**Background**

Firms that look after car parks, yards and private roads must clear them before dawn, when staff are scarce. They need a tracked robotic snow blower that works unattended. They run and repair the machines themselves, so a machine out of use in a storm costs them more than its price. It is a premium product.

**Goals**

- Clear a path at least 500 mm wide in fresh snow 250 mm deep.
- Throw the snow at least 8 m, to the left, ahead or to the right, as set from afar.
- Travel at 0.6 m/s or more, and work and travel on slopes of 15 degrees.
- Cross ridges and thresholds 30 mm high.
- Follow a taught route without markers in the ground.
- Run for 1.5 hours on one charge at an average draw of 920 W, and recharge without an attendant.
- Let the blowing end come off without tools, and worn parts be changed on site with hand tools.

**Constraints**

- Electrical system: 36 V, to suit the operators' 42 V chargers.
- Short peaks: 60 N m at each track drive, and 100 N m at the rotor that meets the snow.
- Size: at most 1,200 mm long, 820 mm wide and 900 mm high, to pass gates and fit its shelter.
- Mass: at most 125 kg.
- Environment: -20 °C, road salt and grit; IPX5 to IEC 60529.
- All drives stop when the machine runs forward into something, or when a bystander pulls one control.
- Volume: 3,000 a year.
- The maker builds outdoor power equipment. It has sheet-metal, machining, welding, coating and assembly shops, and regular suppliers of castings, forgings, mouldings, rubber, electronics and drives.

The designer's answer:

Positions run from the point on the ground midway between the tracks: x right, y forward, z up.

## What the snow and the slope ask

- **Throw.** Without air drag, 8 m needs √(8 × 9.81) = 8.9 m/s. Snow loses much of its speed in air, so I aim for about 14 m/s.
- **Climb.** With 121 kg, including 5 kg of snow, 15 degrees takes 121 × 9.81 × sin 15° = 307 N.
- **Balance.** The blower hangs ahead of the tracks. Going downhill with it raised is the worst case.

## Decisions

**1. Tracks.** Two bands 114 mm wide, with 372 mm between wheel centres, give 0.085 m² of ground contact, or 13 kPa at 116 kg. Four tyres, each with a patch of 100 × 80 mm, would give 36 kPa and sink deeper. Each band is natural rubber over a steel cord, which holds the 62 mm rib pitch on the ten-tooth sprocket. It carries 88 carbide studs.

**2. Gather slowly, throw fast.** A single rotor would have to run at about 800 rpm against the ground to reach 8.9 m/s at 106 mm radius, and would fling grit. A plough only piles snow at the edge. So an auger at 130 rpm feeds an impeller at 1,300 rpm: 136 rad/s × 0.102 m = 14 m/s. One 1.5 kW motor drives the impeller directly and the auger through a 10:1 worm. The mouth is 570 mm wide inside and 600 mm over its side panels, wider than the tracks' 566 mm.

**3. Weight at the back.** The 10 kg battery stands at the tail. At the nose, some 316 mm further forward, it would move the mass centre 27 mm forward. Two 20 mm steel plates on the tail wall add 10.6 kg, and a 25 mm plate on the hull's right wall, beside the battery, adds 5.2 kg. Raised and empty, the mass centre is then an estimated 78 mm behind the sprocket axles; without the three plates it would be about 25 mm.

**4. Hull.** A 4 mm steel channel, folded in one piece, takes welded cross walls. The track motors lie end to end across its nose, 50 mm apart, and the lift actuator, at most 38 mm wide there, passes between them.

**5. A lift that only pushes.** If the actuator were pinned to the blower, every bump would load its screw. Instead, a lift arm pushes on the back of a hinged plate. The blower floats on its skids, follows the ground 5 degrees down, and can ride up to a stop at 19.5 degrees.

**6. Coupling.** Four 16 mm pins enter the lift plate, and two tabs, raised 16 mm by hand, free them. Bolts would need tools. Off the robot, the blower stands on skids and heel runners, between y 406 and 556; its mass centre is at about y 465.

**7. Chute.** A ring gear turns it 200 degrees between hard stops. The deflector's motor sits low on the blower and pulls a wire, so no motor or power lead rides on the chute. A spring raises the deflector.

**8. Stopping and finding the way.** Safety edges cover the bumper's front and corners. Their relay and the red tail paddle's switch both break the main contactor's coil circuit. Two satellite masts 394 mm apart and four cameras, two of them stereo, guide the robot.

## Torque at each axis

| Axis | Needs | Has |
|---|---|---|
| Tracks | 307 N on the slope | 2 × 30 N m / 0.0987 m = 608 N rated; 60 N m peak each |
| Lift | (35 × 0.215 + 5 × 0.30) × 9.81 = 89 N m | 2,000 N × 0.115 m = 230 N m, fully raised |
| Auger | 100 N m peak | (14 N m less the impeller's share) × 10 × worm efficiency |
| Chute | friction and ice, to be measured | 1.8 N m × 76/18 = 7.6 N m before losses |
| Deflector | 46 N spring × 23 mm / 46 mm = 23 N at the wire when down, plus friction | 1 N m / 0.012 m = 83 N at the wire |

At peak torque a run of track pulls 60 / 0.0987 = 608 N. With both runs that tight, 1.2 kN acts on the sprocket, and the outer drive bearing, a 6204, carries 1.2 kN × 78/31 = 3.0 kN, under its static rating of about 6.6 kN. Each auger half hangs on one class 4.6 M6 bolt, which parts at 2 × 20.1 mm² × 240 MPa × 10 mm = 96 N m. A stone that stops one half can thus break its bolt just below the 100 N m peak, which is missed on one half alone. As 240 MPa rests on the class's least strength, other bolts part later. The shear bolts must be resized so that the weakest carries 100 N m and the strongest still parts before the gearbox gives.

## How the pieces are made

- **Frame and housing:** laser-cut, folded and welded steel, powder-coated. Apart from those for the auger's flights, press tools would not pay at 3,000 a year. S235 serves the hull; the trough, cheeks and impeller are S355, and the scraper is 450 HB wear steel.
- **Shafts, axles and sprocket hubs:** turned C45; bearing housings are turned aluminium.
- **Covers:** injection-moulded ASA with 3 mm walls, draft, and screw posts moulded in. The cowl and chute are PP, the side rails PA6-GF30.
- **Wheels and chute gears:** moulded PA6-GF30. Steel sleeves take the screws' clamp in the sprockets.
- **Skids and outlet liner:** moulded HDPE, to which snow sticks little. The skids have a 4.7 mm sole and 5 mm of adjustment.
- **Tracks:** compression-moulded over the cord.
- **Bought:** motors, actuator, worm gearbox, battery, computer, cameras, aerials, contactor, safety edges, bearings and fasteners.

## Leads

- 36 V runs from the pack through the contactor to the track controller and the blower.
- One 17 mm lead leaves the hull's right wall and plugs in on top of the blower. Its slack bow allows for lift and float.
- The deflector's sheath lies in a loop that unrolls as the chute turns.
- Grommets seal the tail wall and deck, foam strips seal the deck and lid, and four drains empty the floor.

## Assembly and service

1. Weld and coat the hull; bolt in the plate beside the battery bay, then fit drives, track frames, wheels and tracks.
2. Pin in the actuator, lift arm and lift plate; bolt on the tail weights.
3. Fit the electronics tray, then deck, rails, pods and tail covers.
4. Lower in the battery, screw it down and close the magnetic lid.
5. In the welded blower housing, fit liner, small motors, main motor and impeller, then gearbox and augers as one unit.
6. Add brow, electronics, cowl, guard, side covers, skids, bumper and chute.
7. Slide the blower on, drop the tabs and plug it in.

Skids and scraper are held by screws and lock nuts. Six screws free the mouth guard.

## Check against the brief

- **Path 500 mm, snow 250 mm:** the opening is large enough, 546 mm between the legs of the guard rods and 300 mm high. How well snow passes the 29 mm gaps between the rods is to be tested.
- **Throw 8 m:** to be tested. Left, ahead and right are covered; setting them from afar, by the computer's radios, is to be tested too.
- **Speed:** met; 6.8 rad/s × 0.0987 m = 0.67 m/s. Full-depth snow of 100 kg/m³ at that speed flies off with about 0.94 kW, and the blades lose as much again in catching it. That makes 1.9 kW, above the motor's 1.5 kW, so such snow must be taken slower, and wet snow slower still.
- **Slope 15 degrees:** climbing met on torque, grip to be tested. Downhill, raised and holding 5 kg of snow, met by estimate at steady speed, but not when braking. With the tail plates alone it would tip at atan(45/180) = 14 degrees, and then run on its heel runners. The plate beside the battery, 345 mm behind the axles, brings the mass centre to (116 × 45 + 5.2 × 345) / 121.2 = 58 mm behind them, or about 18 degrees. Empty, it holds to about 23. With the snow, braking at more than 9.81 × (cos 15° × 58/180 − sin 15°) = 0.5 m/s² tips it, and the brakes fall in whenever a stop cuts the drives. They must take hold gradually, over some 0.45 m from full speed. Weight that the changes still to come add at the mouth takes from what is left for braking: some 2 kg there would use it up, less what the tail edge gives back. So the tip is to be tested with all of them aboard.
- **Ridges 30 mm:** met; 40 mm under the track frames, 50 mm under the belly, 60 mm under the raised blower.
- **Taught route:** to be tested.
- **36 V, 1.5 h at 920 W:** met on paper, also by an aged pack. To give 1,380 Wh when aged to 80%, it needs 1,380 / 0.8 = 1,725 Wh, or 48 Ah; 38.4 Ah would do only while new and warm. So it has 110 cells of 5 Ah, size 21700, ten in series (42 V when full, as the operators' chargers give) and eleven in parallel: 36 × 55 = 1,980 Wh. Stacked 5 × 11 × 2 they take 110 × 242 × 142 mm of the case's 136 × 261 × 151 mm, and 7.7 of its 10 kg. Aged, 1,980 × 0.8 = 1,584 Wh remain. The 204 Wh above the need are for the cold, whose toll is to be measured.
- **Unattended charging:** a wireless receiver under the belly; to be tested.
- **Blower off without tools:** met, though at 35 kg it is not a one-man lift.
- **Worn parts with hand tools:** met for skids, scraper, tracks, studs and shear bolts; missed for the heel runners, which slide level with the skids but are welded on, and must be screwed on instead; pressed bearings and bushes are changed together with the piece that holds them. The two bushes at the actuator's rear pin sit in lugs that are welded into the hull. With deck, tray and actuator out, an M8 screw with two sleeves, to be packed with each machine but not in the model yet, draws them out and new ones in. At its steel's yield of 250 MPa a bush's 1 mm wall presses on the bore with 250 / 7 = 36 MPa; over 264 mm² and with a friction of 0.3 that holds it with 2.8 kN, and a class 8.8 screw pulls 15 kN. Fuses and boards have no hatch; the deck or cowl must come off.
- **Peaks:** tracks met at 60 N m, with no margin. The auger's 100 N m is missed on one half alone, whose shear bolt can part at 96 N m; on both halves it needs 71% worm efficiency and an unloaded impeller; to be tested. Throwing snow at the motor's full 1.5 kW takes 1,500 / 136 = 11 N m, so it is missed there: the motor must peak at 14 + 11 = 25 N m, or more if the worm falls short of 71%, with its driver, coupling and 36 V circuit to suit. So must the worm gearbox, which then takes up to 25 × 10 × 0.71 = 178 N m when the impeller is empty.
- **Size:** met; 1,068 × 736 × 746 mm with the deflector up, and about 790 mm high with the blower raised. The tail edge will add some 40 mm to the length.
- **Mass:** met as drawn; 106 kg specified, about 116 kg by a piece-by-piece estimate, to be weighed. That leaves about 9 kg for the changes still to come. Whether that is enough stays open until they are weighed.
- **-20 °C, road salt, grit and IPX5:** to be tested, above all the PP's toughness and the zinc-plated shafts in salt.
- **Stopping:** missed with the blower fully raised, when the mouth guard stands some 80 mm ahead of the safety edge. Missed too, with the blower down, for things that don't reach the edge's height of 416 to 444 mm. The mouth guard must be sprung and trip the edges' circuit, at a force above the snow's push yet too small to hurt anyone, to be tested. Once the edge is pressed or the tail paddle pulled, the circuit cuts every drive; stopping distance to be tested. There is no safety edge at the rear, and the mouth is open above the top guard rod, so both need a risk assessment. The tail must get an edge that reaches across both tracks, and a safety-rated sensor must stop every drive before anyone can reach into the mouth, to be tested in blown snow. The impeller has no brake and the auger turns with it, so the sensor must see far enough ahead for both to run down; that time is to be measured.
- **Volume:** not shown; the shops' hours for 3,000 machines and 6,000 tracks a year have to be worked out. **Price:** not costed.

The model that follows doesn't have the changes still called for above: the stronger auger drive, the resized shear bolts, the gradual brakes, the screwed heel runners, the screw and sleeves for the rear pin's bushes, the sprung mouth guard, the tail edge and the sensor at the mouth. Its release waits for all of them.

design.py (build123d, millimetres) builds the pieces and their assembly, and ends with product, the parts list, where each made piece names the folder of its shop programs. Its other words: bodies: what moves as one, the first standing still; joins: how the copies of a body hold; joints: a tree, each at 0 in the pose drawn; stops: copies that meet at the end of a range; loops: pins that close a linkage; couples: gears, screws, belts and cables; springs: their two ends; cables: drawn only; order: each copy with the way it comes from, and how far; show: about six seconds of the product at work; bends: pressed aside as the other moves; yearly: how many are made in a year; spec: the ratings, loads, sizes and flows of such a product; drives: what moves each axis; tools: tool points with their payload; unit: two parts of one bought reducer or screw. Part 1 of 6:

FILE: design.py
"""Tracked snow-clearing robot: a battery core on two rubber tracks that pushes a two-stage snow blower.

x points to the robot's right, y forward, z up. Handed pieces are drawn for the right side and mirrored.
"""

import math
from functools import cache

from build123d import *


SIDES = (-1, 1)
WALL = 3  # moulded covers
SEAM = 0.5  # between neighbouring covers
CLEAR = {3: 3.4, 4: 4.5, 5: 5.5, 6: 6.6, 8: 9, 10: 11}  # clearance holes, ISO 273
PILOT = {2.9: 2.3, 4.2: 3.3, 4.8: 3.8}  # holes for thread-forming screws
BEARING_D, BEARING_OD, BEARING_W = 20, 47, 14  # 6204-2RS
KEY_W, KEY_L, KEY_DEPTH = 6, 25, 3.5  # DIN 6885 A

# ---- Tracks and running gear
AXLE_Z, WHEEL_Y, WHEEL_R = 113, 186, 96
TRACK_X, TRACK_W, BAND, LUG_H = 226, 114, 6, 9
RUN_LUGS, END_LUGS = 12, 10  # tread bars on a straight run and round a wheel
LUGS = 2 * (RUN_LUGS + END_LUGS)
LUG_FOOT, LUG_TOP, LUG_JOG = 20, 9, 6
STUD_ROWS, STUD_HEAD = (51, 46), 2
RIB_H, RIB_FOOT, RIB_TOP, LANE = 6, 10, 6, 32  # drive ribs either side of a smooth lane
SPROCKET_TEETH, SPROCKET_W, WHEEL_W, WHEEL_WEB = 10, 74, 31, 3
HORN_H, HORN_TOP, HORN_W = 14, 4, 9  # beside the lane each rib rises to a horn, so that a road wheel always runs between two of them
TRACK_PITCH = 4 * WHEEL_Y / RUN_LUGS  # from rib to rib
CORD_R, CORD_T, CORD_W, CORD_REST = SPROCKET_TEETH * TRACK_PITCH / (2 * math.pi), 1, 104, 2  # the steel cord lies on the sprocket's pitch circle
HUB_D, HUB_BORE, HUB_FLANGE, HUB_FLANGE_T, HUB_Z = 32, 18, 66, 8, (-26, 20)
HUB_BOLTS, HUB_BOLT_R, HUB_RING_T, HUB_SLEEVE_D, LEAD_IN = 5, 25, 3, 10, 0.8
HUB_LEAD_IN = 0.4  # it leaves the hub a land on the shaft's shoulder
ROLLER_R, ROLLER_Y = 38, 40
ROLLER_Z = AXLE_Z - WHEEL_R + ROLLER_R
FRAME_X, FRAME_T, FRAME_TOP, FRAME_WEB = (160, 270), 4, 166, 72
FRAME_BOLTS = [(y, z) for y in (-50, 50) for z in (98, 142)]
TAKE_UP = (-7, 18)  # idler's travel in its slots
JACK_Y, JACK_BLOCK, JACK_BLOCK_L, JACK_OFF, JACK_L = -108, 16, 20, 14, 110  # heads and lock nuts lie ahead of the idler, a spanner's jaw off the frame
AXLE_L, AXLE_COLLAR = FRAME_X[1] - FRAME_X[0] - 2 * FRAME_T - 0.2, 26
PLATE_X, PLATE_T, PLATE_L, PLATE_H, PLATE_LIP = 280, 2, 490, 104, 10
PLATE_SCREWS = [(y, AXLE_Z + z) for y in (-130, 130) for z in (-34, 34)]

# ---- Hull and track drives
HULL_X, HULL_T, HULL_Z, HULL_Y = 139, 4, (62, 272), (-248, 234)
HULL_IN, FLOOR = HULL_X - HULL_T, HULL_Z[0] + HULL_T
TAIL_T, WEIGHT_T, WEIGHT_X, WEIGHT_Z = 6, 20, 133, (81, 189)  # tail wall, and the two plates on it that balance the raised module
WEIGHT_HEAD, WEIGHT_BOLTS = (-86, 128, 245), [(-112, 108), (112, 222)]  # left, right and top of their part behind the fascia
BAY_WEIGHT_T, BAY_WEIGHT = 25, [(-238, 74), (-90, 74), (-90, 268), (-205, 268), (-205, 205), (-238, 205)]  # y, z of a third plate, on the hull's right wall beside the battery
BAY_WEIGHT_BOLTS = [(-190, 185), (-110, 230)]
HOUSING_X, HOUSING_D, HOUSING_FLANGE, HOUSING_FLANGE_T, HOUSING_BOLT_R = (135.5, 196), 58, 88, 8, 37
DRIVE_BEARINGS, DRIVE_SHAFT_X, DRIVE_KEYS = (141, 172), (103, 245.5), (120, 223)
GEARMOTOR_D, GEARMOTOR_L = 84, 110
BULKHEAD_Y, BULKHEAD_T = 40, 6  # its front face takes the actuator's thrust
TRAY_Z, TRAY_T, TRAY_Y = 200, 2, (-84, 132)
PORT_D, SMALL_PORT_D = 25, 12  # holes for the grommets 25 x 19 and 12 x 8
TRAY_SCREWS = [(y, TRAY_Z - 14) for y in (-60, 105)]
BATTERY_X, BATTERY_Y, BATTERY_Z = (-40, 96), (-241.5, -90.5), (FLOOR + 2.5, 330)
BAY_T, BAY_TOP, LEDGE_T, PACK_EAR_T, PACK_PAD_T, PACK_SCREWS = 2, 200, 6, 8, 3, [(-53, y) for y in (-228, -106)]  # the pack is screwed down on a rubber pad
CHARGER, CHARGER_Y = (200, 160, 12), -164
CHARGER_SCREWS = [(x, CHARGER_Y + y) for x in (-88, 88) for y in (-68, 68)]
CONTROLLER, CONTROLLER_Y = (170, 90, 42), -28  # dual track drive
CONTROLLER_SCREWS = [(x, CONTROLLER_Y + y) for x in (-93, 93) for y in (-30, 30)]
RELAY, RELAY_AT, RELAY_EARS = (56, 45, 28), (78, 92), 35  # it watches the bumper's safety edges
RELAY_SCREWS = [(RELAY_AT[0] + s * RELAY_EARS, RELAY_AT[1]) for s in SIDES]
COMPUTER, COMPUTER_Y = (170, 100, 44), 76
COMPUTER_SCREWS = [(x, COMPUTER_Y + y) for x in (-93, 93) for y in (-35, 35)]
BOARD, BOARD_T, BOARD_LIFT, BOARD_AT = (120, 76), 1.6, 8, (-45, -36)
BOARD_HOLES = [(x * (BOARD[0] / 2 - 5), y * (BOARD[1] / 2 - 5)) for x in SIDES for y in SIDES]
POWER_PLUGS = {"battery": (53, 2), "contactor": (53, -19), "computer": (0, 31), "outputs": (-20, 31), "stop switch": (-43, -31), "tail lamps": (-32, -31), "main switch": (-18, -31),
               "beacon": (20, 31), "left strip": (30, 31), "right strip": (40, 31), "edge relay": (-53, 2)}  # on the power board
MODULE_PLUGS = {"supply": (53, -10), "chute motor": (0, -31), "deflector motor": (-22, -31), "headlamps": (29, 31), "camera": (41, 31), "home sensor": (-55, -12)}
CONTACTOR_AT, CONTACTOR_EARS = (72, -40), 28
RETURN_AT, FUSE_AT, BLOCK_EARS = (113, -44), (35, -10), 24  # return stud and fuse block

# ---- Module lift and coupling
PIVOT_Y, PIVOT_Z, PIN_D, LIFT_RANGE = 250, 235, 12, 18
LIFT_DROP, FLOAT = 5, 19.5  # the lift arm backs off below level, and the module then floats on its skids, up to a stop
LUG_T, LUG_REACH, LUG_BORE, CLEVIS, PIVOT_FLAT = 6, 12, 14, 10.5, 5
TENON_W, TENON_PLAY, PIVOT_PLAY = 16, 0.2, 0.8  # the lugs stand in slots for welding; end play on each side of the lift frame
ARM_PIN_Y, ARM_HUB_R, ARM_EYE_R, ARM_PAD, ARM_WEB = 259, 14, 11, (132, 218), (150, 200)
ACTUATOR_Y = BULKHEAD_Y + LUG_REACH
LIFT_Y, LIFT_T, LIFT_X, LIFT_Z = PIVOT_Y + LUG_REACH, 5, 134, (62, 280)
COUPLING_X, COUPLING_Z, COUPLING_D, COUPLING_NECK = 100, (90, 200), 16, 11
TAB_T, TAB_W, TAB_TRAVEL, TAB_TOP, TAB_GUIDES = 3, 34, 16, 350, (130, 160)
TAB_NECK, TAB_GRIP, TAB_SHIM, TAB_SPRING_D, TAB_SPRING_WIRE = 18, 15, 0.5, 10, 1  # its top is bent back as a grip
COUPLING_PLAY, TAB_SHOULDER = 0.8, 12  # room for weld and paint; the guide screws' length under the head
NOSE_GLAND, LEAD_RISE, PLUG_AT, PLUG_TURN = (208, 232), 30, (76, 362), 15  # the module's lead leaves the hull's right wall, and plugs in on the open seat plate
LEAD_D, LEAD_THREAD = 17, 25  # 2 x 10 mm2 and three pairs; M25 fittings
CHARGE_LEAD_D = 7  # 2 x 2.5 mm2

# ---- Core covers
DECK_X, DECK_RIM, DECK_Y = 142.5, 246, (-251.5, 222)
DECK_Z, DECK_SLOPE = 325.5, 0.055  # height of the deck at y = 0, and its rise per millimetre
DECK_SCREWS = [(y, 253) for y in (-234, 100)]
SHELL_X, SHELL_CHAMFER, LID_Y = 143, 9, (-251.5, -60)
CROWN = [(-335, 331, 307), (-252, 364, 337), (-160, 386, 358), (-60, 399, 373), (95, 401, 382), (235, 395, 385)]  # y, middle, edge
SHELL_SCREWS = [(x, y) for x in (-118, 118) for y in (-44, 178)]
LID_MAGNETS = [(x, -75) for x in (-118, 118)] + [(x, -236) for x in (-129, 129)]
TAIL_Y, TAIL_R, TAIL_SCREWS = -322, 80, [(x, -285) for x in (-75, 75)]
STOP_W, STOP_FLOOR, STOP_PIVOT, STOP_SWING = 56, 301, (-268, 352), 15
PADDLE_SCREWS = [(x, 333) for x in (-17, 17)]
BEACON_Y, BEACON_Z, BEACON_PAD = -6, 401.5, 5
RAIL_X, RAIL_IN, RAIL_TOP = 214, 186, 313
MAST_AT, MAST_FOOT, MAST_TOP, MAST_BASE_D, MAST_BASE_H, MAST_SCREW_R = (197, 34), 345, 512, 52, 14, 20
WHIP_AT, WHIP_FOOT, WHIP_TOP = (156, -198), 301, 512
POD_X, POD_RIM, POD_SCREW, POD_CAMERA, POD_LAMP, POD_PORT = (147, 237), 276, (166, 62), (110, 303), (72, 303), (125, 294)
POD_PORT_D, POD_LEADS = 16, [(0, 3, 4), (-3.5, -2, 3), (3.5, -2, 3)]  # y, z and diameter of the camera's, mast's and whip's lead in the deck's grommet
FASCIA_Y, FASCIA_TOP, FASCIA_FLAT, FASCIA_DRAFT = -330, 297, 101, 0.6
FASCIA_R, FASCIA_BEVEL = 26, 11
FASCIA_SCREWS = [(x, z) for x in (-72, 72) for z in (203, 266)]
EYES, EYE_SCREWS, EYE_POST = 61, (-9, 9), 6  # stereo cameras
REAR_EYE_Z, REAR_LAMP_Z, REAR_RECESS = 247, 214, 5
FLAP = [(76, 188), (101, 150), (86, 112)]  # right half of the service flap's outline
FLAP_PIVOT, FLAP_LUG_X, FLAP_SWING = (-327, 184), 55, 95.5
FLAP_MAGNETS, FLAP_MAGNET = [(x, 130) for x in (-80, 80)], (5, 2)  # they let go at some 8 N
SKIRT_Y, SKIRT_Z, SKIRT_PANEL_Y = -321, (85, 194), -301
SKIRT_SCREWS, SWITCH_AT, SOCKET_AT = [(x, 150) for x in (-60, 60)], (-26, 150), (26, 150)

# ---- Snow module: steelwork and drive
INTAKE_W, INTAKE_H = 600, 300  # clearing width over the side panels
CHEEK_X, CHEEK_T, SKIN_T, SKIN_R = 285, 3, 2, 3
AUGER_Y, AUGER_Z, AUGER_R, AUGER_SHAFT = 550, 126, 106, 20
WORM_DISTANCE, WORM_RATIO = 40, 10
FAN_Z, FAN_R, FAN_BORE, FAN_BLADES = AUGER_Z + WORM_DISTANCE, 104, 19, 4
FAN_HUB_D, FAN_HUB_Y, FAN_DISC_Y, FAN_TIP_Y = 36, (329, 381), 333, 428
OLDHAM_D, OLDHAM_HUB, OLDHAM_DISC, OLDHAM_TENON, OLDHAM_PIN, OLDHAM_TURN = 40, 27, 5, (10, 5), 11, -110  # it takes up 2 mm between motor and worm; its pins point at the outlet
DRUM_R, DRUM_Y, DRUM_PLATE_X, PLATE3 = 108, (325, 433), 125, 3
BOX_Y, BOX_T = LIFT_Y + LIFT_T, 4
WORK_MOTOR_D, WORK_MOTOR_L, WORK_MOTOR_BOLT_R = 150, 49, 50
TROUGH = [(515, 17), (437, 40), (437, 170), (548, 281), (651, INTAKE_H + 1), (651, 336)]  # y, z along the middle of the sheet
FLIGHT_R, FLIGHT_T, FLIGHT_PITCH, SPOKE_T, SPOKE_W = 70, 3, 232, 4, 22
SPOKE_X, TUBE_X, TUBE_D, TUBE_WALL, SHEAR_X = (45, 151, 257), (38, 263), 26.9, 3.2, 100
HOLDER_D, HOLDER_L, HOLDER_BOLT_R = 66, 20, 25
SCRAPER_W, SCRAPER_T, SCRAPER_LAP, SCRAPER_BOLTS = 62, 4, 30, (-240, -120, 0, 120, 240)
CHEEK = [(424, 18), (470, 10), (575, 10), (614, 40), (640, 60), (644, 277), (652, 290), (652, 346), (566, 304), (462, 238), (426, 230)]
POST = [(560, 288), (616, 296), (616, 409), (597, 416), (597, 443), (530, 443), (530, 418), (560, 396)]
COVER_X, UPRIGHT_X = INTAKE_W / 2 - 2, 312
PANEL = [(628, 274), (580, 276), (455, 180), (448, 26), (463, 24), (463, 48), (508, 50), (558, 103)]
SKID = [(600, 46), (590, 16), (556, 0), (482, 0), (466, 13), (466, 43)]
SKID_T, SKID_BOLTS = 16, [(554, 27), (528, 27)]
SKID_SET, SKID_SLEEVE_D = 5, 12  # the skids can be set so much lower; steel sleeves clamp them to the cheeks
RUNNER_X, RUNNER_T = 150, 6  # heel runners under the trough, on which the module stands when it is uncoupled
POST_SCREWS = [(594, z) for z in (366, 404)]
GUARD_Y, GUARD_D, GUARD_R, GUARD_LEG, GUARD_Z, STRAP_T = 700, 6, 35, 628, (56, 91, 126, 161), 6
GUARD_SCREWS = [(617, 180), (614, 114), (612, 72)]

# ---- Snow module: covers, bumper, chute
SEAT_Z, SEAT_T = 301, 4  # top and thickness of the plate that carries the chute
COWL_DECK, COWL_RIDGE, COWL_FOOT_Y, COWL_PEAK, COWL_FRONT = SEAT_Z + WALL, 160, 465, (655, 398), 652
COWL_PULL = (0, -math.cos(math.radians(30)), 0.5)
COWL_SLOPE = math.degrees(math.atan2(COWL_PEAK[1] - COWL_DECK, COWL_PEAK[0] - COWL_FOOT_Y))
COWL_SCREWS = [(-133, 452), (70, 420)]
HANDLE_FLOOR_Y, HANDLE_DEPTH = 431.5, 24
GRIP_EDGE, GRIP_SCREW = [(CHEEK_X - 0.4, 433), (178, 401)], (192, 412)  # x, y of a steel plate that takes the lift over the roof of each carrying handle
COWL_EAR_X, COWL_EAR_W, COWL_EAR_UP = 146, 20, 78  # the bumper's stay and a bracket clamp the cowl's front edge, so far up the slope from the top cover's middle
HATCH, HATCH_H, HATCH_MID, HATCH_BLEND = (266, 184), 22, 112, 7  # yellow top cover; its middle lies so far up the slope
HATCH_SCREWS = [(x, y) for x in (-95, 95) for y in (-45, 50)]
BROW_Y, BROW_SCREWS = 677, [(x, 322) for x in (-250, -95, 95, 250)]
HEADLAMP = [(118, 340), (226, 340), (200, 365), (118, 365)]
FRONT_EYE_Z = 348
BUMPER_Z, BUMPER_Y, BUMPER_END, BUMPER_R, BUMPER_W, BUMPER_H, EDGE_D = 430, 690, 530, 92, 20, 25, 36
EDGE_H, EDGE_PORTS = 28, ((600, 305), (563, BUMPER_Z))  # where its lead passes
BUMPER_SCREWS, STAY_W, STAY_SCREWS = (548, 578), 330, (-125, 0, 125)
BUMPER_SLEEVE_D, RIVET_NUT_D, EDGE_SPLIT, EDGE_LINK = 10, 9, 205, 15  # the edges are linked through the rail, so far either side of their seams
TOOL_Y, TOOL_Z, CLIP_X = 608, 433, 88
CHUTE_AT, THROAT_R, COLLAR_TOP, RING_R, RING_TOP = (-62, 375), 53, 384, 84, 330
CHUTE_MODULE, RING_TEETH, PINION_TEETH, GEAR_W, SLIP_T = 2, 76, 18, 8, 2
CHUTE_RANGE, STOP_R, STOP_D, STOP_RIB, HOME = (-190, 10), 62.3, 8, 3, -90  # a pin in the collar's hollow ends its travel; a sensor finds it throwing straight ahead
LINER_AT, LINER_R, LINER_WALL, LINER_SCREWS = (-57.5, 376), 49, (1.6, 2.6), [(-15, 332), (-15.5, 421.5)]  # funnel from the square outlet to the round throat
PINION_ANGLE = -54  # round the chute from +x
RING_SCREWS, RING_SCREW_R = (20, 110, 195, 265), 90.5
CHUTE_W, CHUTE_BEAD = 118, (7, 1.2)
CHUTE_BACK = [(-64, 320), (-60, 365), (-52, 415), (-36, 469), (-10, 533), (23, 595), (69, 672)]  # along the throw, z
CHUTE_LIP = [(4, 331), (6, 388), (27, 422), (69, 510), (111, 599), (108, 610), (55, 648)]
CHUTE_SCREWS = [(-14, 345), (-14, 372)]
HINGE, DEFLECTOR_LEAN, DEFLECTOR_SWING, DEFLECTOR_W, DEFLECTOR_BACK = (51, 654), 31.5, 55, 122, 8.5
DEFLECTOR = [(-28, 70), (-26, -8), (-17, -68), (62, -71), (102, -22), (105, 70)]  # from the hinge: up its back, out of it
DEFLECTOR_CORNERS, DEFLECTOR_NOTCH = (5, 14, 14, 32, 32, 5), [(-2, -73), (0, -59), (5, -59), (7, -73)]
SPRING_FROM, SPRING_TO, SPRING_OUT, CABLE_POST, CABLE_STOP = 17, 77, 17, (35, -31), (47, 537)
WINCH_AT, WINCH_R = (95, 297), 12
WINCH_STOP, SHEATH_EXIT = (60, WINCH_AT[1] - WINCH_R), (-82, 279)  # where the deflector's sheath begins, and where it leaves the mount
MOUNT_X, MOUNT_Y, MOUNT_TOP, MOUNT_SCREWS = 138, (BOX_Y + 2.5, 324), 358, [(-112, 284), (60, 308)]


# ======== Construction aids

def at(point, way=(0, 0, 1), across=None):
    """A place whose z axis points along way."""
    return Plane(point, x_dir=across, z_dir=way).location


def polar(radius, angle, centre=(0, 0)):
    return centre[0] + radius * math.cos(math.radians(angle)), centre[1] + radius * math.sin(math.radians(angle))


def slab(x0, x1, y0, y1, z0, z1):
    return Solid.make_box(x1 - x0, y1 - y0, z1 - z0, Plane((x0, y0, z0)))


def rod(start, way, length, d, end_d=None):
    """A cylinder, or a cone that ends in end_d."""
    plane = Plane(start, z_dir=way)
    return Solid.make_cone(d / 2, end_d / 2, length, plane) if end_d else Solid.make_cylinder(d / 2, length, plane)


def side_plane(x):
    """Sketch plane with y across and z up."""
    return Plane.YZ.offset(x)


def end_plane(y):
    """Sketch plane with x across and z up; it faces backward."""
    return Plane.XZ.offset(-y)


def both(half):
    """A symmetric outline from its right half."""
    return [*half, *[(-x, y) for x, y in reversed(half)]]


def outline(points, inset=0.0, r=0.0):
    """A polygon's face, moved in by inset, with rounded corners."""
    corners = [Vector(*p) for p in points]
    if sum(a.cross(b).Z for a, b in zip(corners, corners[1:] + corners[:1])) < 0:
        corners.reverse()
    moved = []
    for k, corner in enumerate(corners):
        a, b = (Vector(0, 0, 1).cross(v.normalized()) for v in (corner - corners[k - 1], corners[(k + 1) % len(corners)] - corner))
        moved.append(corner + (a + b) * (inset / (1 + a.dot(b))))
    face = Face(Wire.make_polygon(moved))
    return face.fillet_2d(r, face.vertices()) if r else face


def drafted(plane, points, height, lean, inset=0.0, r=0.0, start=0.0):
    """A prism on plane from start to height whose sides lean in by so many degrees; its outline is true on the plane."""
    slope, grow = math.tan(math.radians(lean)), 1 / math.cos(math.radians(lean))
    return Solid.make_loft([(plane.offset(h) * outline(points, inset * grow + h * slope, r and max(r - h * slope, 1))).outer_wire() for h in (start, height)], True)


def prism(plane, points, depth, r=0.0, inset=0.0):
    return Solid.extrude(plane * outline(points, inset, r), plane.z_dir * depth)


def faceted(facets, inside, inset=0.0, r=0.0, mirrored=False):
    """The block that is left round the point inside when each facet (three corners) is cut; edges are blended with r."""
    if mirrored:
        facets = [*facets, *[[(-x, y, z) for x, y, z in f] for f in facets]]
    block, done = slab(*(v + k * 450 for v in inside for k in SIDES)), []
    for a, b, c in ([Vector(p) for p in f] for f in facets):
        out = (b - a).cross(c - a).normalized()
        out = out if out.dot(a - Vector(inside)) > 0 else -out
        if not any((out - n).length < 1e-6 for n in done):
            block = block.split(Plane(a - out * (r or inset), z_dir=out), Keep.BOTTOM)
            done.append(out)
    return block.offset_3d(None, r - inset, kind=Kind.ARC) if r else block


def upright(a, b, z, lean):
    """A facet through the plan points a and b at height z that leans to the left of a-b as it rises."""
    left = Vector(0, 0, 1).cross(Vector(*b) - Vector(*a)).normalized() * math.tan(math.radians(lean))
    return [(*a, z), (*b, z), (a[0] + left.X, a[1] + left.Y, z + 1)]


def level(z):
    return [(0, 0, z), (1, 0, z), (0, 1, z)]


def across(a, b):
    """A facet that runs along x through two y, z points."""
    return [(0, *a), (0, *b), (1, *a)]


def bent(line, t):
    """The section of a sheet of thickness t whose middle follows line."""
    left, right = (Face(line.offset_2d(t / 2, side=s)) for s in (Side.LEFT, Side.RIGHT))
    return left.fuse(right).clean()


def folded(points, t, r):
    """The section of a sheet folded at the corners of points, with inside radius r."""
    with BuildLine() as middle:
        FilletPolyline(*points, radius=r + t / 2)
    return bent(middle.wire(), t)


def drill(holes):
    """Cuts holes (mouth, way, diameter, depth) in the piece that is being built."""
    add([rod(mouth, way, depth, d) for mouth, way, d, depth in holes], mode=Mode.SUBTRACT)


def core_pins(holes):
    """Moulded holes (mouth, way, diameter, depth), which narrow with their draft."""
    add([rod(mouth, way, depth, d, d - 0.02 * depth) for mouth, way, d, depth in holes], mode=Mode.SUBTRACT)


def turned(profile):
    """A solid of revolution about z from its r, z outline."""
    return Solid.revolve(Plane.XZ * outline(profile), 360, Axis.Z)


def left_hand(piece):
    with BuildPart() as twin:
        add(piece.mirror(Plane.YZ))
    return twin.part


def gear_outline(teeth, module, backlash=0.3):
    """Involute spur teeth, 20 degrees; a tooth lies on +x."""
    pitch, edges = teeth * module / 2, []
    base, root, tip = pitch * math.cos(math.radians(20)), pitch - 1.25 * module, pitch + module
    involute = lambda r: math.tan(math.acos(min(base / r, 1))) - math.acos(min(base / r, 1))
    half = lambda r: math.degrees((math.pi * module / 2 - backlash / 2) / (2 * pitch) + involute(pitch) - involute(r))
    for k in range(teeth):
        up, down = ([polar(r, 360 * k / teeth + s * half(r)) for r in (root, pitch, tip)] for s in SIDES)
        edges += [Edge.make_three_point_arc(*up), Edge.make_line(up[2], down[2]), Edge.make_three_point_arc(*down[::-1]),
                  Edge.make_line(down[0], polar(root, 360 * (k + 1) / teeth - half(root)))]
    return Face(Wire(edges))


# ======== Running gear. Wheels and tracks are drawn with their axle along z.

def tread_place(k):
    """The place k pitches along the inside of the track: x along the track, z outward."""
    turn, k = 180 * (k // (LUGS // 2)), k % (LUGS // 2)
    x, angle = (WHEEL_Y * (1 - 2 * k / RUN_LUGS), 90) if k < RUN_LUGS else (-WHEEL_Y, 90 + 180 * (k - RUN_LUGS) / END_LUGS)
    return Rot(0, 0, turn) * at((*polar(WHEEL_R, angle, (x, 0)), 0), (*polar(1, angle), 0), (*polar(1, angle + 90), 0))


def stud_places():
    return [tread_place(k + 0.5) * Pos(0, s * STUD_ROWS[(k + (s > 0)) % 2], BAND + LUG_H) for k in range(LUGS) for s in SIDES]


STUD_HOLE = LUG_H + 1


def tread_bar():
    """A scooped cross bar: its middle stands ahead of its ends, and its crest is notched."""
    def plan(width, z):
        spine = [(0, -TRACK_W / 2), (0, -22), (LUG_JOG, -14), (LUG_JOG, 14), (0, 22), (0, TRACK_W / 2)]
        return Wire.make_polygon([(x - width / 2, y, z) for x, y in spine] + [(x + width / 2, y, z) for x, y in reversed(spine)])
    with BuildPart() as bar:
        add(Solid.make_loft([plan(LUG_FOOT, BAND - 1.5), plan(LUG_TOP, BAND + LUG_H)], True))
        with Locations(*[(0, y, BAND + LUG_H) for y in (-32, 0, 32)]):
            Box(30, 4, 5, mode=Mode.SUBTRACT)
    return bar.part


CORD_RESTS = [k + half for half in (0, LUGS // 2) for k in (3, 9, 13, 17, 21)]


@cache
def make_track_cord():
    """One steel cord, wound turn by turn and moulded in; its turns are drawn as one band"""
    with BuildPart() as cord:
        with BuildSketch():
            SlotCenterToCenter(2 * WHEEL_Y, 2 * CORD_R + CORD_T)
            SlotCenterToCenter(2 * WHEEL_Y, 2 * CORD_R - CORD_T, mode=Mode.SUBTRACT)
        extrude(amount=CORD_W / 2, both=True)
    return cord.part


@cache
def track_blank():
    bar = tread_bar()
    lane, edge = LANE / 2, TRACK_W / 2
    rib = prism(end_plane(edge), both([(RIB_FOOT / 2, 1), (RIB_TOP / 2, -RIB_H), (HORN_TOP / 2, -HORN_H)]), edge) & prism(
        side_plane(-RIB_FOOT), [(lane, 1), (lane, -RIB_H), (lane + 1, -HORN_H), (lane + HORN_W, -HORN_H), (lane + HORN_W + HORN_H - RIB_H, -RIB_H), (edge, -RIB_H), (edge, 1)], 2 * RIB_FOOT)
    rest = prism(end_plane(edge), both([(CORD_REST / 2, CORD_R - WHEEL_R), (CORD_REST, -1)]), TRACK_W)
    with BuildPart() as track:
        with BuildSketch():
            SlotCenterToCenter(2 * WHEEL_Y, 2 * (WHEEL_R + BAND))
            SlotCenterToCenter(2 * WHEEL_Y, 2 * WHEEL_R, mode=Mode.SUBTRACT)
        extrude(amount=TRACK_W / 2, both=True)
        add([tread_place(k + 0.5) * bar for k in range(LUGS)])
        add([tread_place(k) * Rot(0, 0, turn) * rib for k in range(0, LUGS, 2) for turn in (0, 180)])
        add([tread_place(k) * rest - make_track_cord() for k in CORD_RESTS], mode=Mode.SUBTRACT)  # where the cord lay on the mould's core
        add(make_track_cord(), mode=Mode.SUBTRACT)
    return track.part


def make_track():
    with BuildPart() as track:
        add(track_blank())
        with Locations(*stud_places()):
            add(turned([(0, 0), (PILOT[2.9] / 2, 0), (PILOT[2.9] / 2, -STUD_HOLE), (0, -STUD_HOLE - 0.3 * PILOT[2.9])]), mode=Mode.SUBTRACT)
    return track.part


def wheel_rim(radius):
    """Upper half of a moulded rim, with draft both ways."""
    return [(radius - 3.8, WHEEL_WEB / 2), (radius - 3.5, WHEEL_W / 2), (radius - 0.3, WHEEL_W / 2), (radius, 0)]


def wheel_spokes(r0, r1, count, phase=0):
    spoke = drafted(Plane.XY, [(r0, -1.3), (r1, -1.3), (r1, 1.3), (r0, 1.3)], WHEEL_W / 2 - 2, 1)
    return [Rot(0, 0, phase + 360 * k / count) * Rot(flip, 0, 0) * spoke for k in range(count) for flip in (0, 180)]


SEAT_R = BEARING_OD / 2 - 0.04  # two 6204 bearings are pressed in against the web
WHEEL_SEAT = [(SEAT_R + 0.6, WHEEL_W / 2), (SEAT_R, WHEEL_W / 2 - 0.6), (SEAT_R, WHEEL_WEB / 2), (SEAT_R - 3, WHEEL_WEB / 2)]
IDLER_SPOKES, ROLLER_SPOKES = 10, 6


def plain_wheel(radius, spokes, bore=WHEEL_SEAT):
    half = [*bore[::-1], (SEAT_R + 3.4, WHEEL_W / 2), (SEAT_R + 3.8, WHEEL_WEB / 2), *wheel_rim(radius)]
    with BuildPart() as wheel:
        with BuildSketch(Plane.XZ):
            add(outline(half + [(r, -z) for r, z in reversed(half[:-1])]))
        revolve(axis=Axis.Z)
        add(wheel_spokes(SEAT_R + 2, radius - 2, spokes))
    return wheel.part


def make_idler():
    return plain_wheel(WHEEL_R, IDLER_SPOKES)


def make_road_wheel():
    return plain_wheel(ROLLER_R, ROLLER_SPOKES)


def make_sprocket():
    step = 360 / SPROCKET_TEETH

    def tooth_section(z):
        """A hollow tooth between two of the track's ribs."""
        lean, faces = 0.012 * abs(z), []
        for radius, gap, depth in ((WHEEL_R - 0.4 - lean, RIB_FOOT + 3 + 2 * lean, WHEEL_R - HORN_H - 3 + lean), (WHEEL_R - 4 + lean, RIB_FOOT + 10.2 - 2 * lean, WHEEL_R - HORN_H - 3 + lean)):
            flank = lambda r, s: polar(r, s * (step / 2 - math.degrees(math.asin(gap / 2 / r))))
            faces.append([flank(depth, -1), flank(radius, -1), (radius, 0), flank(radius, 1), flank(depth, 1)])
        (a, b, c, d, e), (f, g, h, i, j) = ([(*p, z) for p in face] for face in faces)
        return Wire([Edge.make_line(a, b), Edge.make_three_point_arc(b, c, d), Edge.make_line(d, e), Edge.make_line(e, j),
                     Edge.make_line(j, i), Edge.make_three_point_arc(i, h, g), Edge.make_line(g, f), Edge.make_line(f, a)])
    tooth = Solid.make_loft([tooth_section(z) for z in (-SPROCKET_W / 2, 0, SPROCKET_W / 2)], True)
    cup = HUB_FLANGE / 2 + 0.1  # a wall round the hub's flange takes the spokes' ends
    half = [(HUB_D / 2 + 0.1, WHEEL_WEB / 2), (cup, WHEEL_WEB / 2), (cup + 0.2, WHEEL_W / 2), (cup + 2.6, WHEEL_W / 2), (cup + 2.9, WHEEL_WEB / 2), *wheel_rim(WHEEL_R)]
    with BuildPart() as sprocket:
        with BuildSketch(Plane.XZ):
            add(outline(half + [(r, -z) for r, z in reversed(half[:-1])]))
        revolve(axis=Axis.Z)
        with PolarLocations(0, SPROCKET_TEETH):
            add(tooth)
        add(wheel_spokes(HUB_FLANGE / 2 + 2, WHEEL_R - 2, SPROCKET_TEETH))
        with PolarLocations(HUB_BOLT_R, HUB_BOLTS):
            Hole(HUB_SLEEVE_D / 2 + 0.05)  # steel sleeves take the screws' clamp
    return sprocket.part


def make_sprocket_ring():
    with BuildPart() as ring:
        with BuildSketch():
            Circle(HUB_FLANGE / 2 - 0.5)
            Circle(HUB_D / 2 + 0.3, mode=Mode.SUBTRACT)
            with PolarLocations(HUB_BOLT_R, HUB_BOLTS):
                Circle(CLEAR[6] / 2, mode=Mode.SUBTRACT)
        extrude(amount=HUB_RING_T)
    return ring.part


def led_in(d, z0, z1, chamfer=LEAD_IN):
    """The r, z outline of a bore from z0 up to z1, with a lead-in at each end."""
    return [(d / 2 + chamfer, z0), (d / 2, z0 + chamfer), (d / 2, z1 - chamfer), (d / 2 + chamfer, z1)]


HUB_PROFILE = [(HUB_D / 2 - 0.5, HUB_Z[1]), (HUB_D / 2, HUB_Z[1] - 0.5), (HUB_D / 2, -WHEEL_WEB / 2), (HUB_FLANGE / 2, -WHEEL_WEB / 2),
               (HUB_FLANGE / 2, -WHEEL_WEB / 2 - HUB_FLANGE_T), (HUB_D / 2, -WHEEL_WEB / 2 - HUB_FLANGE_T), (HUB_D / 2, HUB_Z[0] + 0.5), (HUB_D / 2 - 0.5, HUB_Z[0])]
HUB_KEYWAY = HUB_BORE / 2 + 2.8


def make_sprocket_hub():
    with BuildPart() as hub:
        add(turned(HUB_PROFILE + led_in(HUB_BORE, *HUB_Z, HUB_LEAD_IN)))
        add(slab(0, HUB_KEYWAY, -KEY_W / 2, KEY_W / 2, *HUB_Z), mode=Mode.SUBTRACT)
        with PolarLocations(HUB_BOLT_R, HUB_BOLTS):
            Hole(3)  # M6
    return hub.part


def stepped(steps, chamfer=0.5):
    """The r, z outline of a shaft from its top end down; steps are diameter, top, bottom."""
    points = [p for d, top, bottom in steps for p in ((d / 2, top), (d / 2, bottom))]
    (r0, z0), (r1, z1) = points[0], points[-1]
    return [(r0 - chamfer, z0), (r0, z0 - chamfer), *points[1:-1], (r1, z1 + chamfer), (r1 - chamfer, z1)]


def shaft(profile):
    return turned([(0, profile[0][1]), *profile, (0, profile[-1][1])])


def tapped(z, way, d, depth):
    """A blind thread on the axis, with the drilled hole that runs on beneath it."""
    core = {5: 4.2, 6: 5, 8: 6.8, 10: 8.5}[d]
    return turned([(0, z), (d / 2, z), (d / 2, z + way * depth), (core / 2, z + way * depth), (core / 2, z + way * (depth + 4)), (0, z + way * (depth + 4 + 0.3 * core))])


DRIVE_SHAFT = stepped([(HUB_BORE - 0.03, DRIVE_SHAFT_X[1], TRACK_X + HUB_Z[0]), (BEARING_D + 0.01, TRACK_X + HUB_Z[0], DRIVE_BEARINGS[1]),
                       (25, DRIVE_BEARINGS[1], DRIVE_BEARINGS[0] + BEARING_W), (BEARING_D + 0.01, DRIVE_BEARINGS[0] + BEARING_W, DRIVE_BEARINGS[0] - 1),
                       (BEARING_D - 0.03, DRIVE_BEARINGS[0] - 1, DRIVE_SHAFT_X[0])], 0.8)  # k6 under the bearings; the keyed ends slide in
KEY_SEATS = list(zip(DRIVE_KEYS, (BEARING_D / 2 - KEY_DEPTH, HUB_BORE / 2 - KEY_DEPTH)))  # middle along the shaft, floor
END_THREAD = 18


def make_drive_shaft():
    with BuildPart() as part:
        add(shaft(DRIVE_SHAFT))
        add(tapped(DRIVE_SHAFT_X[1], -1, 8, END_THREAD), mode=Mode.SUBTRACT)
        for z, floor in KEY_SEATS:
            with BuildSketch(Plane.YZ.offset(floor)):
                with Locations((0, z)):
                    SlotOverall(KEY_L, KEY_W, rotation=90)
            extrude(amount=KEY_W, mode=Mode.SUBTRACT)
    return part.part


SEAL_OD, SEAL_W = 35, 7
HOUSING_SHOULDER = DRIVE_BEARINGS[1] + BEARING_W
HOUSING_PROFILE = stepped([(HOUSING_D, HOUSING_X[1], HULL_X + HOUSING_FLANGE_T), (HOUSING_FLANGE, HULL_X + HOUSING_FLANGE_T, HULL_X), (HOUSING_D, HULL_X, HOUSING_X[0])])
HOUSING_BORE = [(BEARING_OD / 2 + 0.6, HOUSING_X[0]), (BEARING_OD / 2, HOUSING_X[0] + 0.6), (BEARING_OD / 2, HOUSING_SHOULDER),
                (SEAL_OD / 2, HOUSING_SHOULDER), (SEAL_OD / 2, HOUSING_X[1])]
HOUSING_BOLTS = [polar(HOUSING_BOLT_R, 45 + 90 * k) for k in range(4)]


def make_bearing_housing():
    with BuildPart() as housing:
        add(turned(HOUSING_PROFILE + HOUSING_BORE))
        drill([((x, y, HULL_X), (0, 0, 1), CLEAR[6], HOUSING_FLANGE_T) for x, y in HOUSING_BOLTS])
    return housing.part


AXLE_Z0 = FRAME_X[0] + FRAME_T + 0.1 - TRACK_X  # the axle's inner end, from the wheel's middle
AXLE = stepped([(BEARING_D - 0.02, AXLE_Z0 + AXLE_L, -WHEEL_W / 2), (AXLE_COLLAR, -WHEEL_W / 2, AXLE_Z0)], 0.8)
AXLE_GROOVE = (19, WHEEL_W / 2, 1.3)  # DIN 471 20 x 1.2: diameter, start, width


def groove(d, z, width):
    return turned([(d / 2, z), (d, z), (d, z + width), (d / 2, z + width)])


def make_wheel_axle():
    with BuildPart() as axle:
        add(shaft(AXLE))
        add([groove(*AXLE_GROOVE), tapped(AXLE_Z0, 1, 10, END_THREAD), tapped(AXLE_Z0 + AXLE_L, -1, 10, END_THREAD)], mode=Mode.SUBTRACT)
    return axle.part


def frame_cheek(top, front):
    """Outline of a side of the track frame, with its axle holes; the idler's is a slot."""
    low, shoulder = ROLLER_Z - 15, FRAME_TOP - 11
    rear = [(FRAME_WEB, top), (-FRAME_WEB, top), (-FRAME_WEB, shoulder), (-150, shoulder), (-213, 132), (-213, 94), (-145, 68), (-85, 68), (-58, low), (58, low)]
    with BuildSketch(mode=Mode.PRIVATE) as cheek:
        add(outline(rear + ([(85, 68), (front, 68), (front, shoulder), (FRAME_WEB, shoulder)] if front else [(FRAME_WEB, 60)])))
        with Locations((-WHEEL_Y + sum(TAKE_UP) / 2, AXLE_Z)):
            SlotCenterToCenter(TAKE_UP[1] - TAKE_UP[0], 10.5, mode=Mode.SUBTRACT)
        with Locations((-ROLLER_Y, ROLLER_Z), (ROLLER_Y, ROLLER_Z)):
            Circle(10.5 / 2, mode=Mode.SUBTRACT)
    return cheek.sketch


@cache
def make_right_track_frame():
    """The inner side of the saddle over the road wheels, folded out into its roof."""
    inner, top = FRAME_X[0] + FRAME_T / 2, FRAME_TOP - FRAME_T / 2
    with BuildPart() as frame:
        with BuildSketch(end_plane(-220)):
            add(folded([(inner, 0), (inner, top), (FRAME_X[1] - FRAME_T, top)], FRAME_T, FRAME_T + 1))
        extrude(amount=-400)
        with BuildSketch(side_plane(FRAME_X[0])):
            add(frame_cheek(FRAME_TOP + 1, None))
            with Locations(*FRAME_BOLTS):
                Circle(CLEAR[8] / 2, mode=Mode.SUBTRACT)
        extrude(amount=FRAME_X[1] - FRAME_X[0], mode=Mode.INTERSECT)
    return frame.part


def make_left_track_frame():
    return left_hand(make_right_track_frame())


JACK_WINDOW = [(-84, 99), (-38, 99), (-38, 127), (-84, 127)]  # for a spanner on both jack screws


def make_outer_plate():
    with BuildPart() as plate:
        with BuildSketch():
            add(frame_cheek(FRAME_TOP, 143))
            with Locations(*FRAME_BOLTS):
                Circle(8, mode=Mode.SUBTRACT)  # for the driver
            add(outline(JACK_WINDOW, r=4), mode=Mode.SUBTRACT)
            with Locations(*PLATE_SCREWS):
                Circle(2, mode=Mode.SUBTRACT)  # M4
        extrude(amount=FRAME_T)
    return plate.part


def make_jack_block():
    with BuildPart() as block:
        add(slab(-JACK_OFF, JACK_BLOCK / 2, -JACK_BLOCK / 2, JACK_BLOCK / 2, 0, JACK_BLOCK_L))
        Hole(4)  # M8
    return block.part


def make_side_plate():
    straight, top = PLATE_L / 2 - PLATE_H / 2 - 20, PLATE_H / 2
    with BuildPart() as plate:
        with BuildSketch():
            SlotOverall(PLATE_L, PLATE_H)
            with Locations(*[(y, z - AXLE_Z) for y, z in PLATE_SCREWS]):
                Circle(CLEAR[4] / 2, mode=Mode.SUBTRACT)
            with Locations((0, top)):
                Rectangle(2 * (straight + PLATE_T), 12, mode=Mode.SUBTRACT)
        extrude(amount=PLATE_T)
        with BuildSketch(Plane.YZ):  # the lip that keeps grass and snow off the frame
            add(folded([(top - 8, PLATE_T / 2), (top - PLATE_T / 2, PLATE_T / 2), (top - PLATE_T / 2, PLATE_T - PLATE_LIP)], PLATE_T, PLATE_T))
        extrude(amount=straight, both=True)
    return plate.part


# ======== Hull, lift and coupling

def hull_taps():
    return ([((s * HULL_X, y, z), (-s, 0, 0), 4, HULL_T) for s in SIDES for y, z in DECK_SCREWS]
            + [((x, y, HULL_Z[0]), (0, 0, 1), 4, HULL_T) for x, y in CHARGER_SCREWS + CONTROLLER_SCREWS + RELAY_SCREWS])


CHARGER_PORT, DRAINS = (-76, -118), [(x, y) for x in (-118, 118) for y in (-232, 60)]  # the receiver covers its port; meltwater leaves by the drains


def make_hull():
    middle, (low, top), (tail, nose) = HULL_X - HULL_T / 2, HULL_Z, HULL_Y
    with BuildPart() as hull:
        with BuildSketch(end_plane(tail)):
            add(folded([(-middle, top), (-middle, low + HULL_T / 2), (middle, low + HULL_T / 2), (middle, top)], HULL_T, HULL_T + 1))
        extrude(amount=tail - nose - 60)
        with BuildSketch(side_plane(0)):  # the walls run on as ears for the lift's pivot
            add(outline([(tail, low), (nose, low), (nose, 200), (270, 224), (268, 244), (nose, top), (tail, top)]))
            with Locations((PIVOT_Y, PIVOT_Z)):
                Circle((PIN_D + 0.3) / 2, mode=Mode.SUBTRACT)
            with Locations((WHEEL_Y, AXLE_Z)):
                Circle((HOUSING_D + 0.3) / 2, mode=Mode.SUBTRACT)
            with Locations(*[(WHEEL_Y + y, AXLE_Z + z) for y, z in HOUSING_BOLTS]):
                Circle(CLEAR[6] / 2, mode=Mode.SUBTRACT)
            with Locations(*FRAME_BOLTS):
                Circle(CLEAR[8] / 2, mode=Mode.SUBTRACT)
            with Locations(*TRAY_SCREWS):
                Circle(CLEAR[5] / 2, mode=Mode.SUBTRACT)
        extrude(amount=HULL_X, both=True, mode=Mode.INTERSECT)
        drill([((HULL_X, *NOSE_GLAND), (-1, 0, 0), LEAD_THREAD + 0.4, HULL_T), *[((HULL_X, *p), (-1, 0, 0), CLEAR[10], HULL_T) for p in BAY_WEIGHT_BOLTS]])
        add(slab(-HULL_X, -HULL_IN, PIVOT_Y - 5, PIVOT_Y + 5, PIVOT_Z + PIVOT_FLAT + 0.15, PIVOT_Z + 8))  # the flat in the left pivot hole
        drill([((*CHARGER_PORT, low), (0, 0, 1), 14, HULL_T), *[((x, y, low), (0, 0, 1), 6, HULL_T) for x, y in DRAINS], *hull_taps()])
    return hull.part


def cross_wall(top):
    """Outline of a wall that stands in the hull, with its corners cut to clear the bends."""
    return outline(both([(HULL_IN, top), (HULL_IN, FLOOR + 5), (HULL_IN - 5, FLOOR)]))


BOOT_HOLE = 42


def make_nose_wall():
    with BuildPart() as wall:
        with BuildSketch():
            add(cross_wall(HULL_Z[1]))
            with Locations((0, AXLE_Z)):
                Circle(BOOT_HOLE / 2, mode=Mode.SUBTRACT)
        extrude(amount=HULL_T)
    return wall.part


TAIL_PORTS, BULKHEAD_PORTS = [(-105, 150), (-105, 229)], [(-66, 112), (66, 112)]  # cable holes


def make_tail_wall():
    with BuildPart() as wall:
        with BuildSketch():
            add(cross_wall(HULL_Z[1]))
            with Locations(*TAIL_PORTS):
                Circle(PORT_D / 2, mode=Mode.SUBTRACT)
            with Locations(*FASCIA_SCREWS, *SKIRT_SCREWS):
                Circle(2, mode=Mode.SUBTRACT)  # M4; the standoffs' studs end flush, so that the pack has a flat wall behind it
            with Locations(*WEIGHT_BOLTS):
                Circle(CLEAR[10] / 2, mode=Mode.SUBTRACT)
        extrude(amount=TAIL_T)
    return wall.part


def weight_holes():
    """For its screws, and round the fascia's lower standoffs."""
    return WEIGHT_BOLTS + [(x, z) for x, z in FASCIA_SCREWS if z < WEIGHT_HEAD[2]]


def make_tail_weight():
    """Its slot passes the skirt's standoffs, the main switch, the charging socket and their leads"""
    (low, shoulder), (left, right, top), (x, z) = WEIGHT_Z, WEIGHT_HEAD, SKIRT_SCREWS[1]
    slot = [(-WEIGHT_X, z + 16), (x + 8, z + 16), (x + 8, z - 16), (-WEIGHT_X, z - 16)]
    with BuildPart() as weight:
        with BuildSketch():
            add(outline([(-WEIGHT_X, low), (WEIGHT_X, low), (WEIGHT_X, shoulder - 10), (right, shoulder), (right, top), (left, top), (left, shoulder), (-WEIGHT_X, shoulder), *slot], r=5))
            with Locations(*weight_holes()):
                Circle(CLEAR[10] / 2, mode=Mode.SUBTRACT)
        extrude(amount=WEIGHT_T)
    return weight.part


def make_bay_weight():
    """Its notch leaves room for a tail weight's nut"""
    with BuildPart() as weight:
        with BuildSketch():
            add(outline(BAY_WEIGHT, r=5))
            with Locations(*BAY_WEIGHT_BOLTS):
                Circle(5, mode=Mode.SUBTRACT)  # M10
        extrude(amount=BAY_WEIGHT_T)
    return weight.part


def make_bulkhead():
    with BuildPart() as wall:
        with BuildSketch():
            add(cross_wall(TRAY_Z - 30))
            with Locations(*BULKHEAD_PORTS):
                Circle(PORT_D / 2, mode=Mode.SUBTRACT)
            with Locations(*[(s * (CLEVIS + LUG_T / 2), AXLE_Z) for s in SIDES]):
                Rectangle(LUG_T + TENON_PLAY, TENON_W + TENON_PLAY, mode=Mode.SUBTRACT)
        extrude(amount=BULKHEAD_T)
    return wall.part


def make_battery_bay():
    off = 0.5 + BAY_T / 2
    left, right, front, tail = BATTERY_X[0] - off, BATTERY_X[1] + off, BATTERY_Y[1] + off, BATTERY_Y[0]
    with BuildPart() as bay:
        with BuildSketch(Plane.XY.offset(FLOOR)):
            add(folded([(left, tail), (left, front), (right, front), (right, tail + 32)], BAY_T, BAY_T))
        extrude(amount=BAY_TOP - FLOOR)
    return bay.part


LEDGE_X = PACK_SCREWS[0][0] - 10


def make_battery_ledge():
    """Welded along the bay's left wall; the pack's two ears are screwed to it"""
    wall, (rear, front) = BATTERY_X[0] - 0.5 - BAY_T, (y for _, y in PACK_SCREWS)
    with BuildPart() as ledge:
        with BuildSketch():
            add(outline([(LEDGE_X, rear - 10), (wall, rear - 10), (wall, front + 10), (LEDGE_X, front + 10)], r=2))
            with Locations(*PACK_SCREWS):
                Circle(3, mode=Mode.SUBTRACT)  # M6
        extrude(amount=LEDGE_T)
    return ledge.part


PACK_PAD, PACK_PAD_R = both([(55, 60), (55, -60)]), 5


def make_battery_pad():
    return flat_trim(PACK_PAD, PACK_PAD_T, PACK_PAD_R)


TRAY_PORTS = [(-113, 11), (113, 11)]


def board_posts():
    return [(BOARD_AT[0] + x, BOARD_AT[1] + y) for x, y in BOARD_HOLES]

def tray_pilots():
    return COMPUTER_SCREWS + [(x, y + s * ears) for (x, y), ears in ((CONTACTOR_AT, CONTACTOR_EARS), (RETURN_AT, BLOCK_EARS), (FUSE_AT, BLOCK_EARS)) for s in SIDES]


def make_tray():
    middle, top = HULL_IN - 0.1 - TRAY_T / 2, TRAY_Z + TRAY_T
    with BuildPart() as tray:
        with BuildSketch(end_plane(TRAY_Y[0])):
            add(folded([(-middle, TRAY_Z - 24), (-middle, top - 1), (middle, top - 1), (middle, TRAY_Z - 24)], TRAY_T, TRAY_T))
        extrude(amount=TRAY_Y[0] - TRAY_Y[1])
        with BuildSketch(Plane.XY.offset(TRAY_Z)):
            with Locations(*TRAY_PORTS):
                Circle(PORT_D / 2)
            with Locations(*board_posts()):
                Circle(4.2 / 2)  # clinch standoffs M3
            with Locations(*tray_pilots()):
                Circle(PILOT[4.8] / 2)
        extrude(amount=TRAY_T, mode=Mode.SUBTRACT)
        drill([((-HULL_IN, y, z), (1, 0, 0), PILOT[4.8], 2 * HULL_IN) for y, z in TRAY_SCREWS])
    return tray.part


def lug_foot(plate):
    """The side of a lug that is welded to a plate of this thickness, with the tenon that stands in its slot."""
    half = [(LUG_REACH, 20), (LUG_REACH, TENON_W / 2), (LUG_REACH + plate - 0.5, TENON_W / 2)]
    return [(x, -y) for x, y in half] + half[::-1]


def make_lift_lug():
    with BuildPart() as lug:
        with BuildSketch():
            Circle(LUG_REACH)
            add(outline([(-3, LUG_REACH - 0.4), (-3, 0.4 - LUG_REACH), *lug_foot(BULKHEAD_T)]))
            Circle(LUG_BORE / 2, mode=Mode.SUBTRACT)
        extrude(amount=LUG_T)
    return lug.part


def make_pivot_lug():
    """Its horn meets the nose wall at the top of the module's swing"""
    horn = [tuple(Vector(HULL_Y[1] - PIVOT_Y, z).rotate(Axis.Z, -FLOAT))[:2] for z in (30, 18)]
    with BuildPart() as lug:
        with BuildSketch():
            Circle(LUG_REACH)
            add(outline([*horn, (0.4 - LUG_REACH, 0), (-3, 0.4 - LUG_REACH), *lug_foot(LIFT_T)[:-1], (LUG_REACH, horn[0][1])]))
            Circle(LUG_BORE / 2, mode=Mode.SUBTRACT)
        extrude(amount=LUG_T)
    return lug.part


ARM_EYES = [(PIVOT_Y, PIVOT_Z), (ARM_PIN_Y, AXLE_Z)]


def make_lift_arm():
    """The actuator swings a pair of these against the back of the lift plate. They only push, so the module can ride up off them"""
    with BuildPart() as arm:
        with BuildSketch():
            for eye, radius in zip(ARM_EYES, (ARM_HUB_R, ARM_EYE_R)):
                with Locations(eye):
                    Circle(radius)
            add(outline([(PIVOT_Y - ARM_HUB_R + 0.4, PIVOT_Z), (ARM_PIN_Y - ARM_EYE_R + 0.4, AXLE_Z), ARM_EYES[1], *[(LIFT_Y, z) for z in ARM_PAD], (PIVOT_Y + 8, PIVOT_Z)]))
            with Locations(*ARM_EYES):
                Circle(LUG_BORE / 2, mode=Mode.SUBTRACT)
        extrude(amount=LUG_T)
    return arm.part


def make_arm_web():
    with BuildPart() as web:
        with BuildSketch():
            add(outline(both([(CLEVIS, z) for z in ARM_WEB])))
        extrude(amount=LUG_T)
    return web.part


def coupling_points():
    return [(s * COUPLING_X, z) for s in SIDES for z in COUPLING_Z]


def guide_points():
    return [(s * COUPLING_X, z) for s in SIDES for z in TAB_GUIDES]


def make_lift_plate():
    with BuildPart() as plate:
        with BuildSketch():
            add(outline(both([(LIFT_X, LIFT_Z[1]), (LIFT_X, LIFT_Z[0])]), r=10))
            with Locations(*coupling_points()):
                Circle((COUPLING_D + COUPLING_PLAY) / 2, mode=Mode.SUBTRACT)
            with Locations(*guide_points()):
                Circle(2.5, mode=Mode.SUBTRACT)  # M5
            with Locations((0, LIFT_Z[1])):
                RectangleRounded(2 * COUPLING_X - TAB_W - 2, 74, 10, mode=Mode.SUBTRACT)
                RectangleRounded(2 * (CLEVIS + LUG_T) + 1, 2 * (LIFT_Z[1] - PIVOT_Z + ARM_EYE_R), 2, mode=Mode.SUBTRACT)  # it keeps the lift arms in the middle
            with Locations((0, AXLE_Z)):
                RectangleRounded(CLEVIS_GRIP + 13, 2 * ARM_EYE_R + 6, 4, mode=Mode.SUBTRACT)  # for the actuator's eye and pin
            with Locations(*[(s * PIVOT_LUG_X, PIVOT_Z) for s in SIDES]):
                Rectangle(2 * LUG_T + TENON_PLAY, TENON_W + TENON_PLAY, mode=Mode.SUBTRACT)
        extrude(amount=LIFT_T)
    return plate.part


def pin_profile(grip):
    return stepped([(PIN_D, grip / 2 + 4, -grip / 2 - 4)], 0.8)


def pin_grooves(grip):
    return [(11.5, grip / 2, 1.1), (11.5, -grip / 2 - 1.1, 1.1)]  # DIN 471 12 x 1


PIVOT_SHIFT = 0.7  # the hull's left wall locates the shaft; at the right one it has room for the weldment's width
PIVOT_SHOULDER = 0.3 - HULL_IN - PIVOT_SHIFT
PIVOT_GRIP, CLEVIS_GRIP = 2 * HULL_X + 2, 2 * (CLEVIS + LUG_T + 1) + 0.8  # with room for weld and paint
PIVOT_LUG_X = HULL_IN - 1 - PIVOT_PLAY


def grooved_pin(grip):
    with BuildPart() as pin:
        add(shaft(pin_profile(grip)))
        add([groove(*g) for g in pin_grooves(grip)], mode=Mode.SUBTRACT)
    return pin.part
